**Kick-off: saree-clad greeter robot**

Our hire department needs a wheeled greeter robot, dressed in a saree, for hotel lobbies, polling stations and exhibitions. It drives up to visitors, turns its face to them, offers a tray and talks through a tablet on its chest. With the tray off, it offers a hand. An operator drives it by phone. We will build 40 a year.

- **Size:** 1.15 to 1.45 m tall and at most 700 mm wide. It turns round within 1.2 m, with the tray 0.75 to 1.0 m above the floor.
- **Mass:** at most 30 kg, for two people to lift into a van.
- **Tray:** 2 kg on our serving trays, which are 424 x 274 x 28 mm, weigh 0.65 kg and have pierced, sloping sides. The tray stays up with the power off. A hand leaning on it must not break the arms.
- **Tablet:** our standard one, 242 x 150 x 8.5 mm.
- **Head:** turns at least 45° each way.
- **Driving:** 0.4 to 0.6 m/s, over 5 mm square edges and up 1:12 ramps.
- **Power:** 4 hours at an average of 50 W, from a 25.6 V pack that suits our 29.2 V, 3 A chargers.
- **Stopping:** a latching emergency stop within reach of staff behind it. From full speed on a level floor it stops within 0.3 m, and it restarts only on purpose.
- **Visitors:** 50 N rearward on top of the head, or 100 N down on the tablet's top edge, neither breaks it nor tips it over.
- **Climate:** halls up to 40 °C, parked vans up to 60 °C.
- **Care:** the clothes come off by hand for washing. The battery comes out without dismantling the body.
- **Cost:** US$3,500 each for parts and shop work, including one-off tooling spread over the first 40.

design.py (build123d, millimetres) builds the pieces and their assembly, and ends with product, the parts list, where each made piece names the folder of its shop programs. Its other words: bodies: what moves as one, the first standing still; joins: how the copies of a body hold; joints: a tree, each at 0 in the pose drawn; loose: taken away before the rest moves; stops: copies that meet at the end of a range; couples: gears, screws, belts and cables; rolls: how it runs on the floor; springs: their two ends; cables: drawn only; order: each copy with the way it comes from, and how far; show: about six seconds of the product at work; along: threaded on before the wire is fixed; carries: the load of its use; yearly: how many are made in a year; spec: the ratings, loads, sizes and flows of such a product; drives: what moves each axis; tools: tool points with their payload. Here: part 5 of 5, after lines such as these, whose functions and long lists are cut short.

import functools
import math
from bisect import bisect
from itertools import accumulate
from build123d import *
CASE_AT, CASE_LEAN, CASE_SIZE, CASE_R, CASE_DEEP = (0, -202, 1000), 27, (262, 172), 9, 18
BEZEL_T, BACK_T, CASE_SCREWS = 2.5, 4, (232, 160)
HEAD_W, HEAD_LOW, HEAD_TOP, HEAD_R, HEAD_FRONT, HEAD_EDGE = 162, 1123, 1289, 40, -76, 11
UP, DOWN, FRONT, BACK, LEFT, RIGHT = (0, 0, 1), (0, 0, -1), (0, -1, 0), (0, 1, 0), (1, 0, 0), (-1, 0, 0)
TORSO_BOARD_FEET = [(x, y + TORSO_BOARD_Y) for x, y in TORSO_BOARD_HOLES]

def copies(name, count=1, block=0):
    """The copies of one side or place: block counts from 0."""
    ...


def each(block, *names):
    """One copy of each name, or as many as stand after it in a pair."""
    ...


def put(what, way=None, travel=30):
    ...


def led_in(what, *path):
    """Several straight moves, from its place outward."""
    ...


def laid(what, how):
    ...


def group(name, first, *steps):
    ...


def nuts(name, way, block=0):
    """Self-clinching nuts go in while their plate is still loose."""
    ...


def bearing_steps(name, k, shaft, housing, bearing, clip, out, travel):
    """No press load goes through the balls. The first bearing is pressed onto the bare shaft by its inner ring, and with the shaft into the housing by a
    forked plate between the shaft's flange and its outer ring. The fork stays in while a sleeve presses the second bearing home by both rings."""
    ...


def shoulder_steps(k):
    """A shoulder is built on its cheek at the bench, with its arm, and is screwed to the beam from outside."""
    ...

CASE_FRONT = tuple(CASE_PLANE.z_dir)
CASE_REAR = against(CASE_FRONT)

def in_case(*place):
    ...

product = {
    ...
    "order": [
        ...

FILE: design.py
        group("Torso frame", "@Flange", put(copies("Post", 2), UP), put("Beam-1", UP), put("Shelf-1", UP), put("@Left beam end", LEFT), put("@Right beam end", RIGHT), put("Loom grommet-1", UP),
              put("Waist socket-1", UP), put("Socket nut-1", DOWN)),
        put("@Torso frame", UP, 100), put(copies("Waist screw", 4), DOWN), led_in("Waist plug-1", (0, 0, -100), (150, 240, 0)),
        put(copies("Torso standoff", len(TORSO_BOARD_FEET)), UP), put("Torso board-1", UP), put(copies("Torso board screw", len(TORSO_BOARD_FEET)), UP),
        *shoulder_steps(0), *shoulder_steps(1),
        group("Servo", "Servo cradle-1", put(each(0, "Neck servo", "Servo horn"), FRONT), put(copies("Servo screw", 4), UP), put("Servo gear-1", UP), put(copies("Horn screw", 4), UP)),
        *bearing_steps("Neck pivot", 0, "Neck spindle", "Neck housing", "Neck bearing", "Circlip", UP, 70),
        group("Neck", "Neck deck-1", nuts("Deck nut", DOWN), put("@Neck pivot", UP, 40), put(copies("Housing screw", 4), DOWN),
              put("Neck collar-1", UP, 50), put(copies("Collar screw", 2), DOWN), put("Neck gear-1", DOWN), put("Neck gear screw-1", BACK), put("@Servo", DOWN, 50), put(copies("Cradle screw", 2), UP)),
        put("@Neck", UP, 100), put(copies("Deck screw", 4), UP),
        group("Chest", "Chest shell-1", put("Loudspeaker-1", BACK, 100), put(copies("Speaker screw", 4), BACK)),
        group("Back", "Back shell-1", put(each(0, "Stop button", "Stop head"), UP), led_in("Stop nut-1", (0, 0, -12), (0, -120, 0)), led_in("Stop contacts-1", (0, 0, -2), (0, -120, 0))),
        put("@Chest", FRONT, 450), put("@Back", BACK, 130), put(copies("Shell screw", 4), UP), put("Spigot screw-1", BACK), put("Spigot screw-2", FRONT),
        # The clothes are sewn at the bench, and wrapped round the finished body
        *(laid(copy, "wound") for copy in each(0, "Skirt", "Hip drape", "Hip braid", "Waistband", "Band tape", "Sash", "Sash lace")), laid("Waist cord-1", "tied"), put("Necklace-1", UP, 50),
        group("Head frame", "Head frame-1", put("Stop pin-1", DOWN)), put("@Head frame", UP), put(copies("Spindle screw", 4), UP, 40),
        group("Face", "Head front-1", put(copies("Head insert", 4), BACK), put("Face panel-1", FRONT), put(copies("Eye diffuser", 2), FRONT), put(copies("Eye mask", 2), BACK, 80), put(copies("Eye board", 2), BACK, 70), put(copies("Eye screw", 4), BACK)),
        put("@Face", FRONT, 60), put(copies("Frame screw", 4), BACK), put("Head rear-1", BACK, 60), put(copies("Head screw", 4), BACK, 90),
        put("Ear-1", LEFT), put("Ear-2", RIGHT), put("Ear screw-1", LEFT), put("Ear screw-2", RIGHT),
        group("Bezel", "Tablet bezel-1", put(copies("Bezel insert", 4), CASE_REAR), put(each(0, "Tablet", "Screen"), CASE_REAR)),
        group("Tablet", "Tablet bracket-1", nuts("Mount nut", CASE_REAR), nuts("Shelf nut", UP), put("Limit holder-1", RIGHT), put(copies("Limit holder screw", 2), DOWN), put(each(0, "Limit switch", "Limit lever"), RIGHT), put(copies("Limit screw", 2), RIGHT),
              put("Tablet back-1", CASE_FRONT), put(copies("Mount screw", 4), CASE_FRONT), put("Tablet pad-1", CASE_FRONT), put("@Bezel", CASE_FRONT), put(copies("Case screw", 4), CASE_REAR)),
        put("@Tablet", FRONT, 60), led_in(copies("Shelf screw", 4), (0, 0, -25), (0, -100, 0)),
        put("Tray-1", FRONT, 300),
    ],
    "show": [
        {"light": True, "seconds": 0.4},
        {"move": {"roll": 500}, "seconds": 1.4},
        {"move": {"neck": 45}, "seconds": 0.9},
        {"move": {"neck": -40}, "seconds": 1.4},
        {"move": {"neck": 0, "left shoulder": -6, "right shoulder": -6}, "seconds": 1},
        {"move": {"left shoulder": 0, "right shoulder": 0}, "seconds": 0.9},
    ],
    "spec": {
        "size": [None, None, HEAD_TOP], "volts": 25.6, "watts": 50, "run_hours": 4,
        "grams": 24000,
        "loads": [{"on": "Tablet bezel-1", "newtons": 100, "way": list(DOWN), "at": list(in_case(0, CASE_SIZE[1] / 2, -BEZEL_T))},
                  {"on": "Head front-1", "newtons": 50, "way": list(BACK), "at": [0, HEAD_FRONT, HEAD_TOP - HEAD_EDGE]}],  # a visitor leans on the tablet, or pushes the head
    },
}
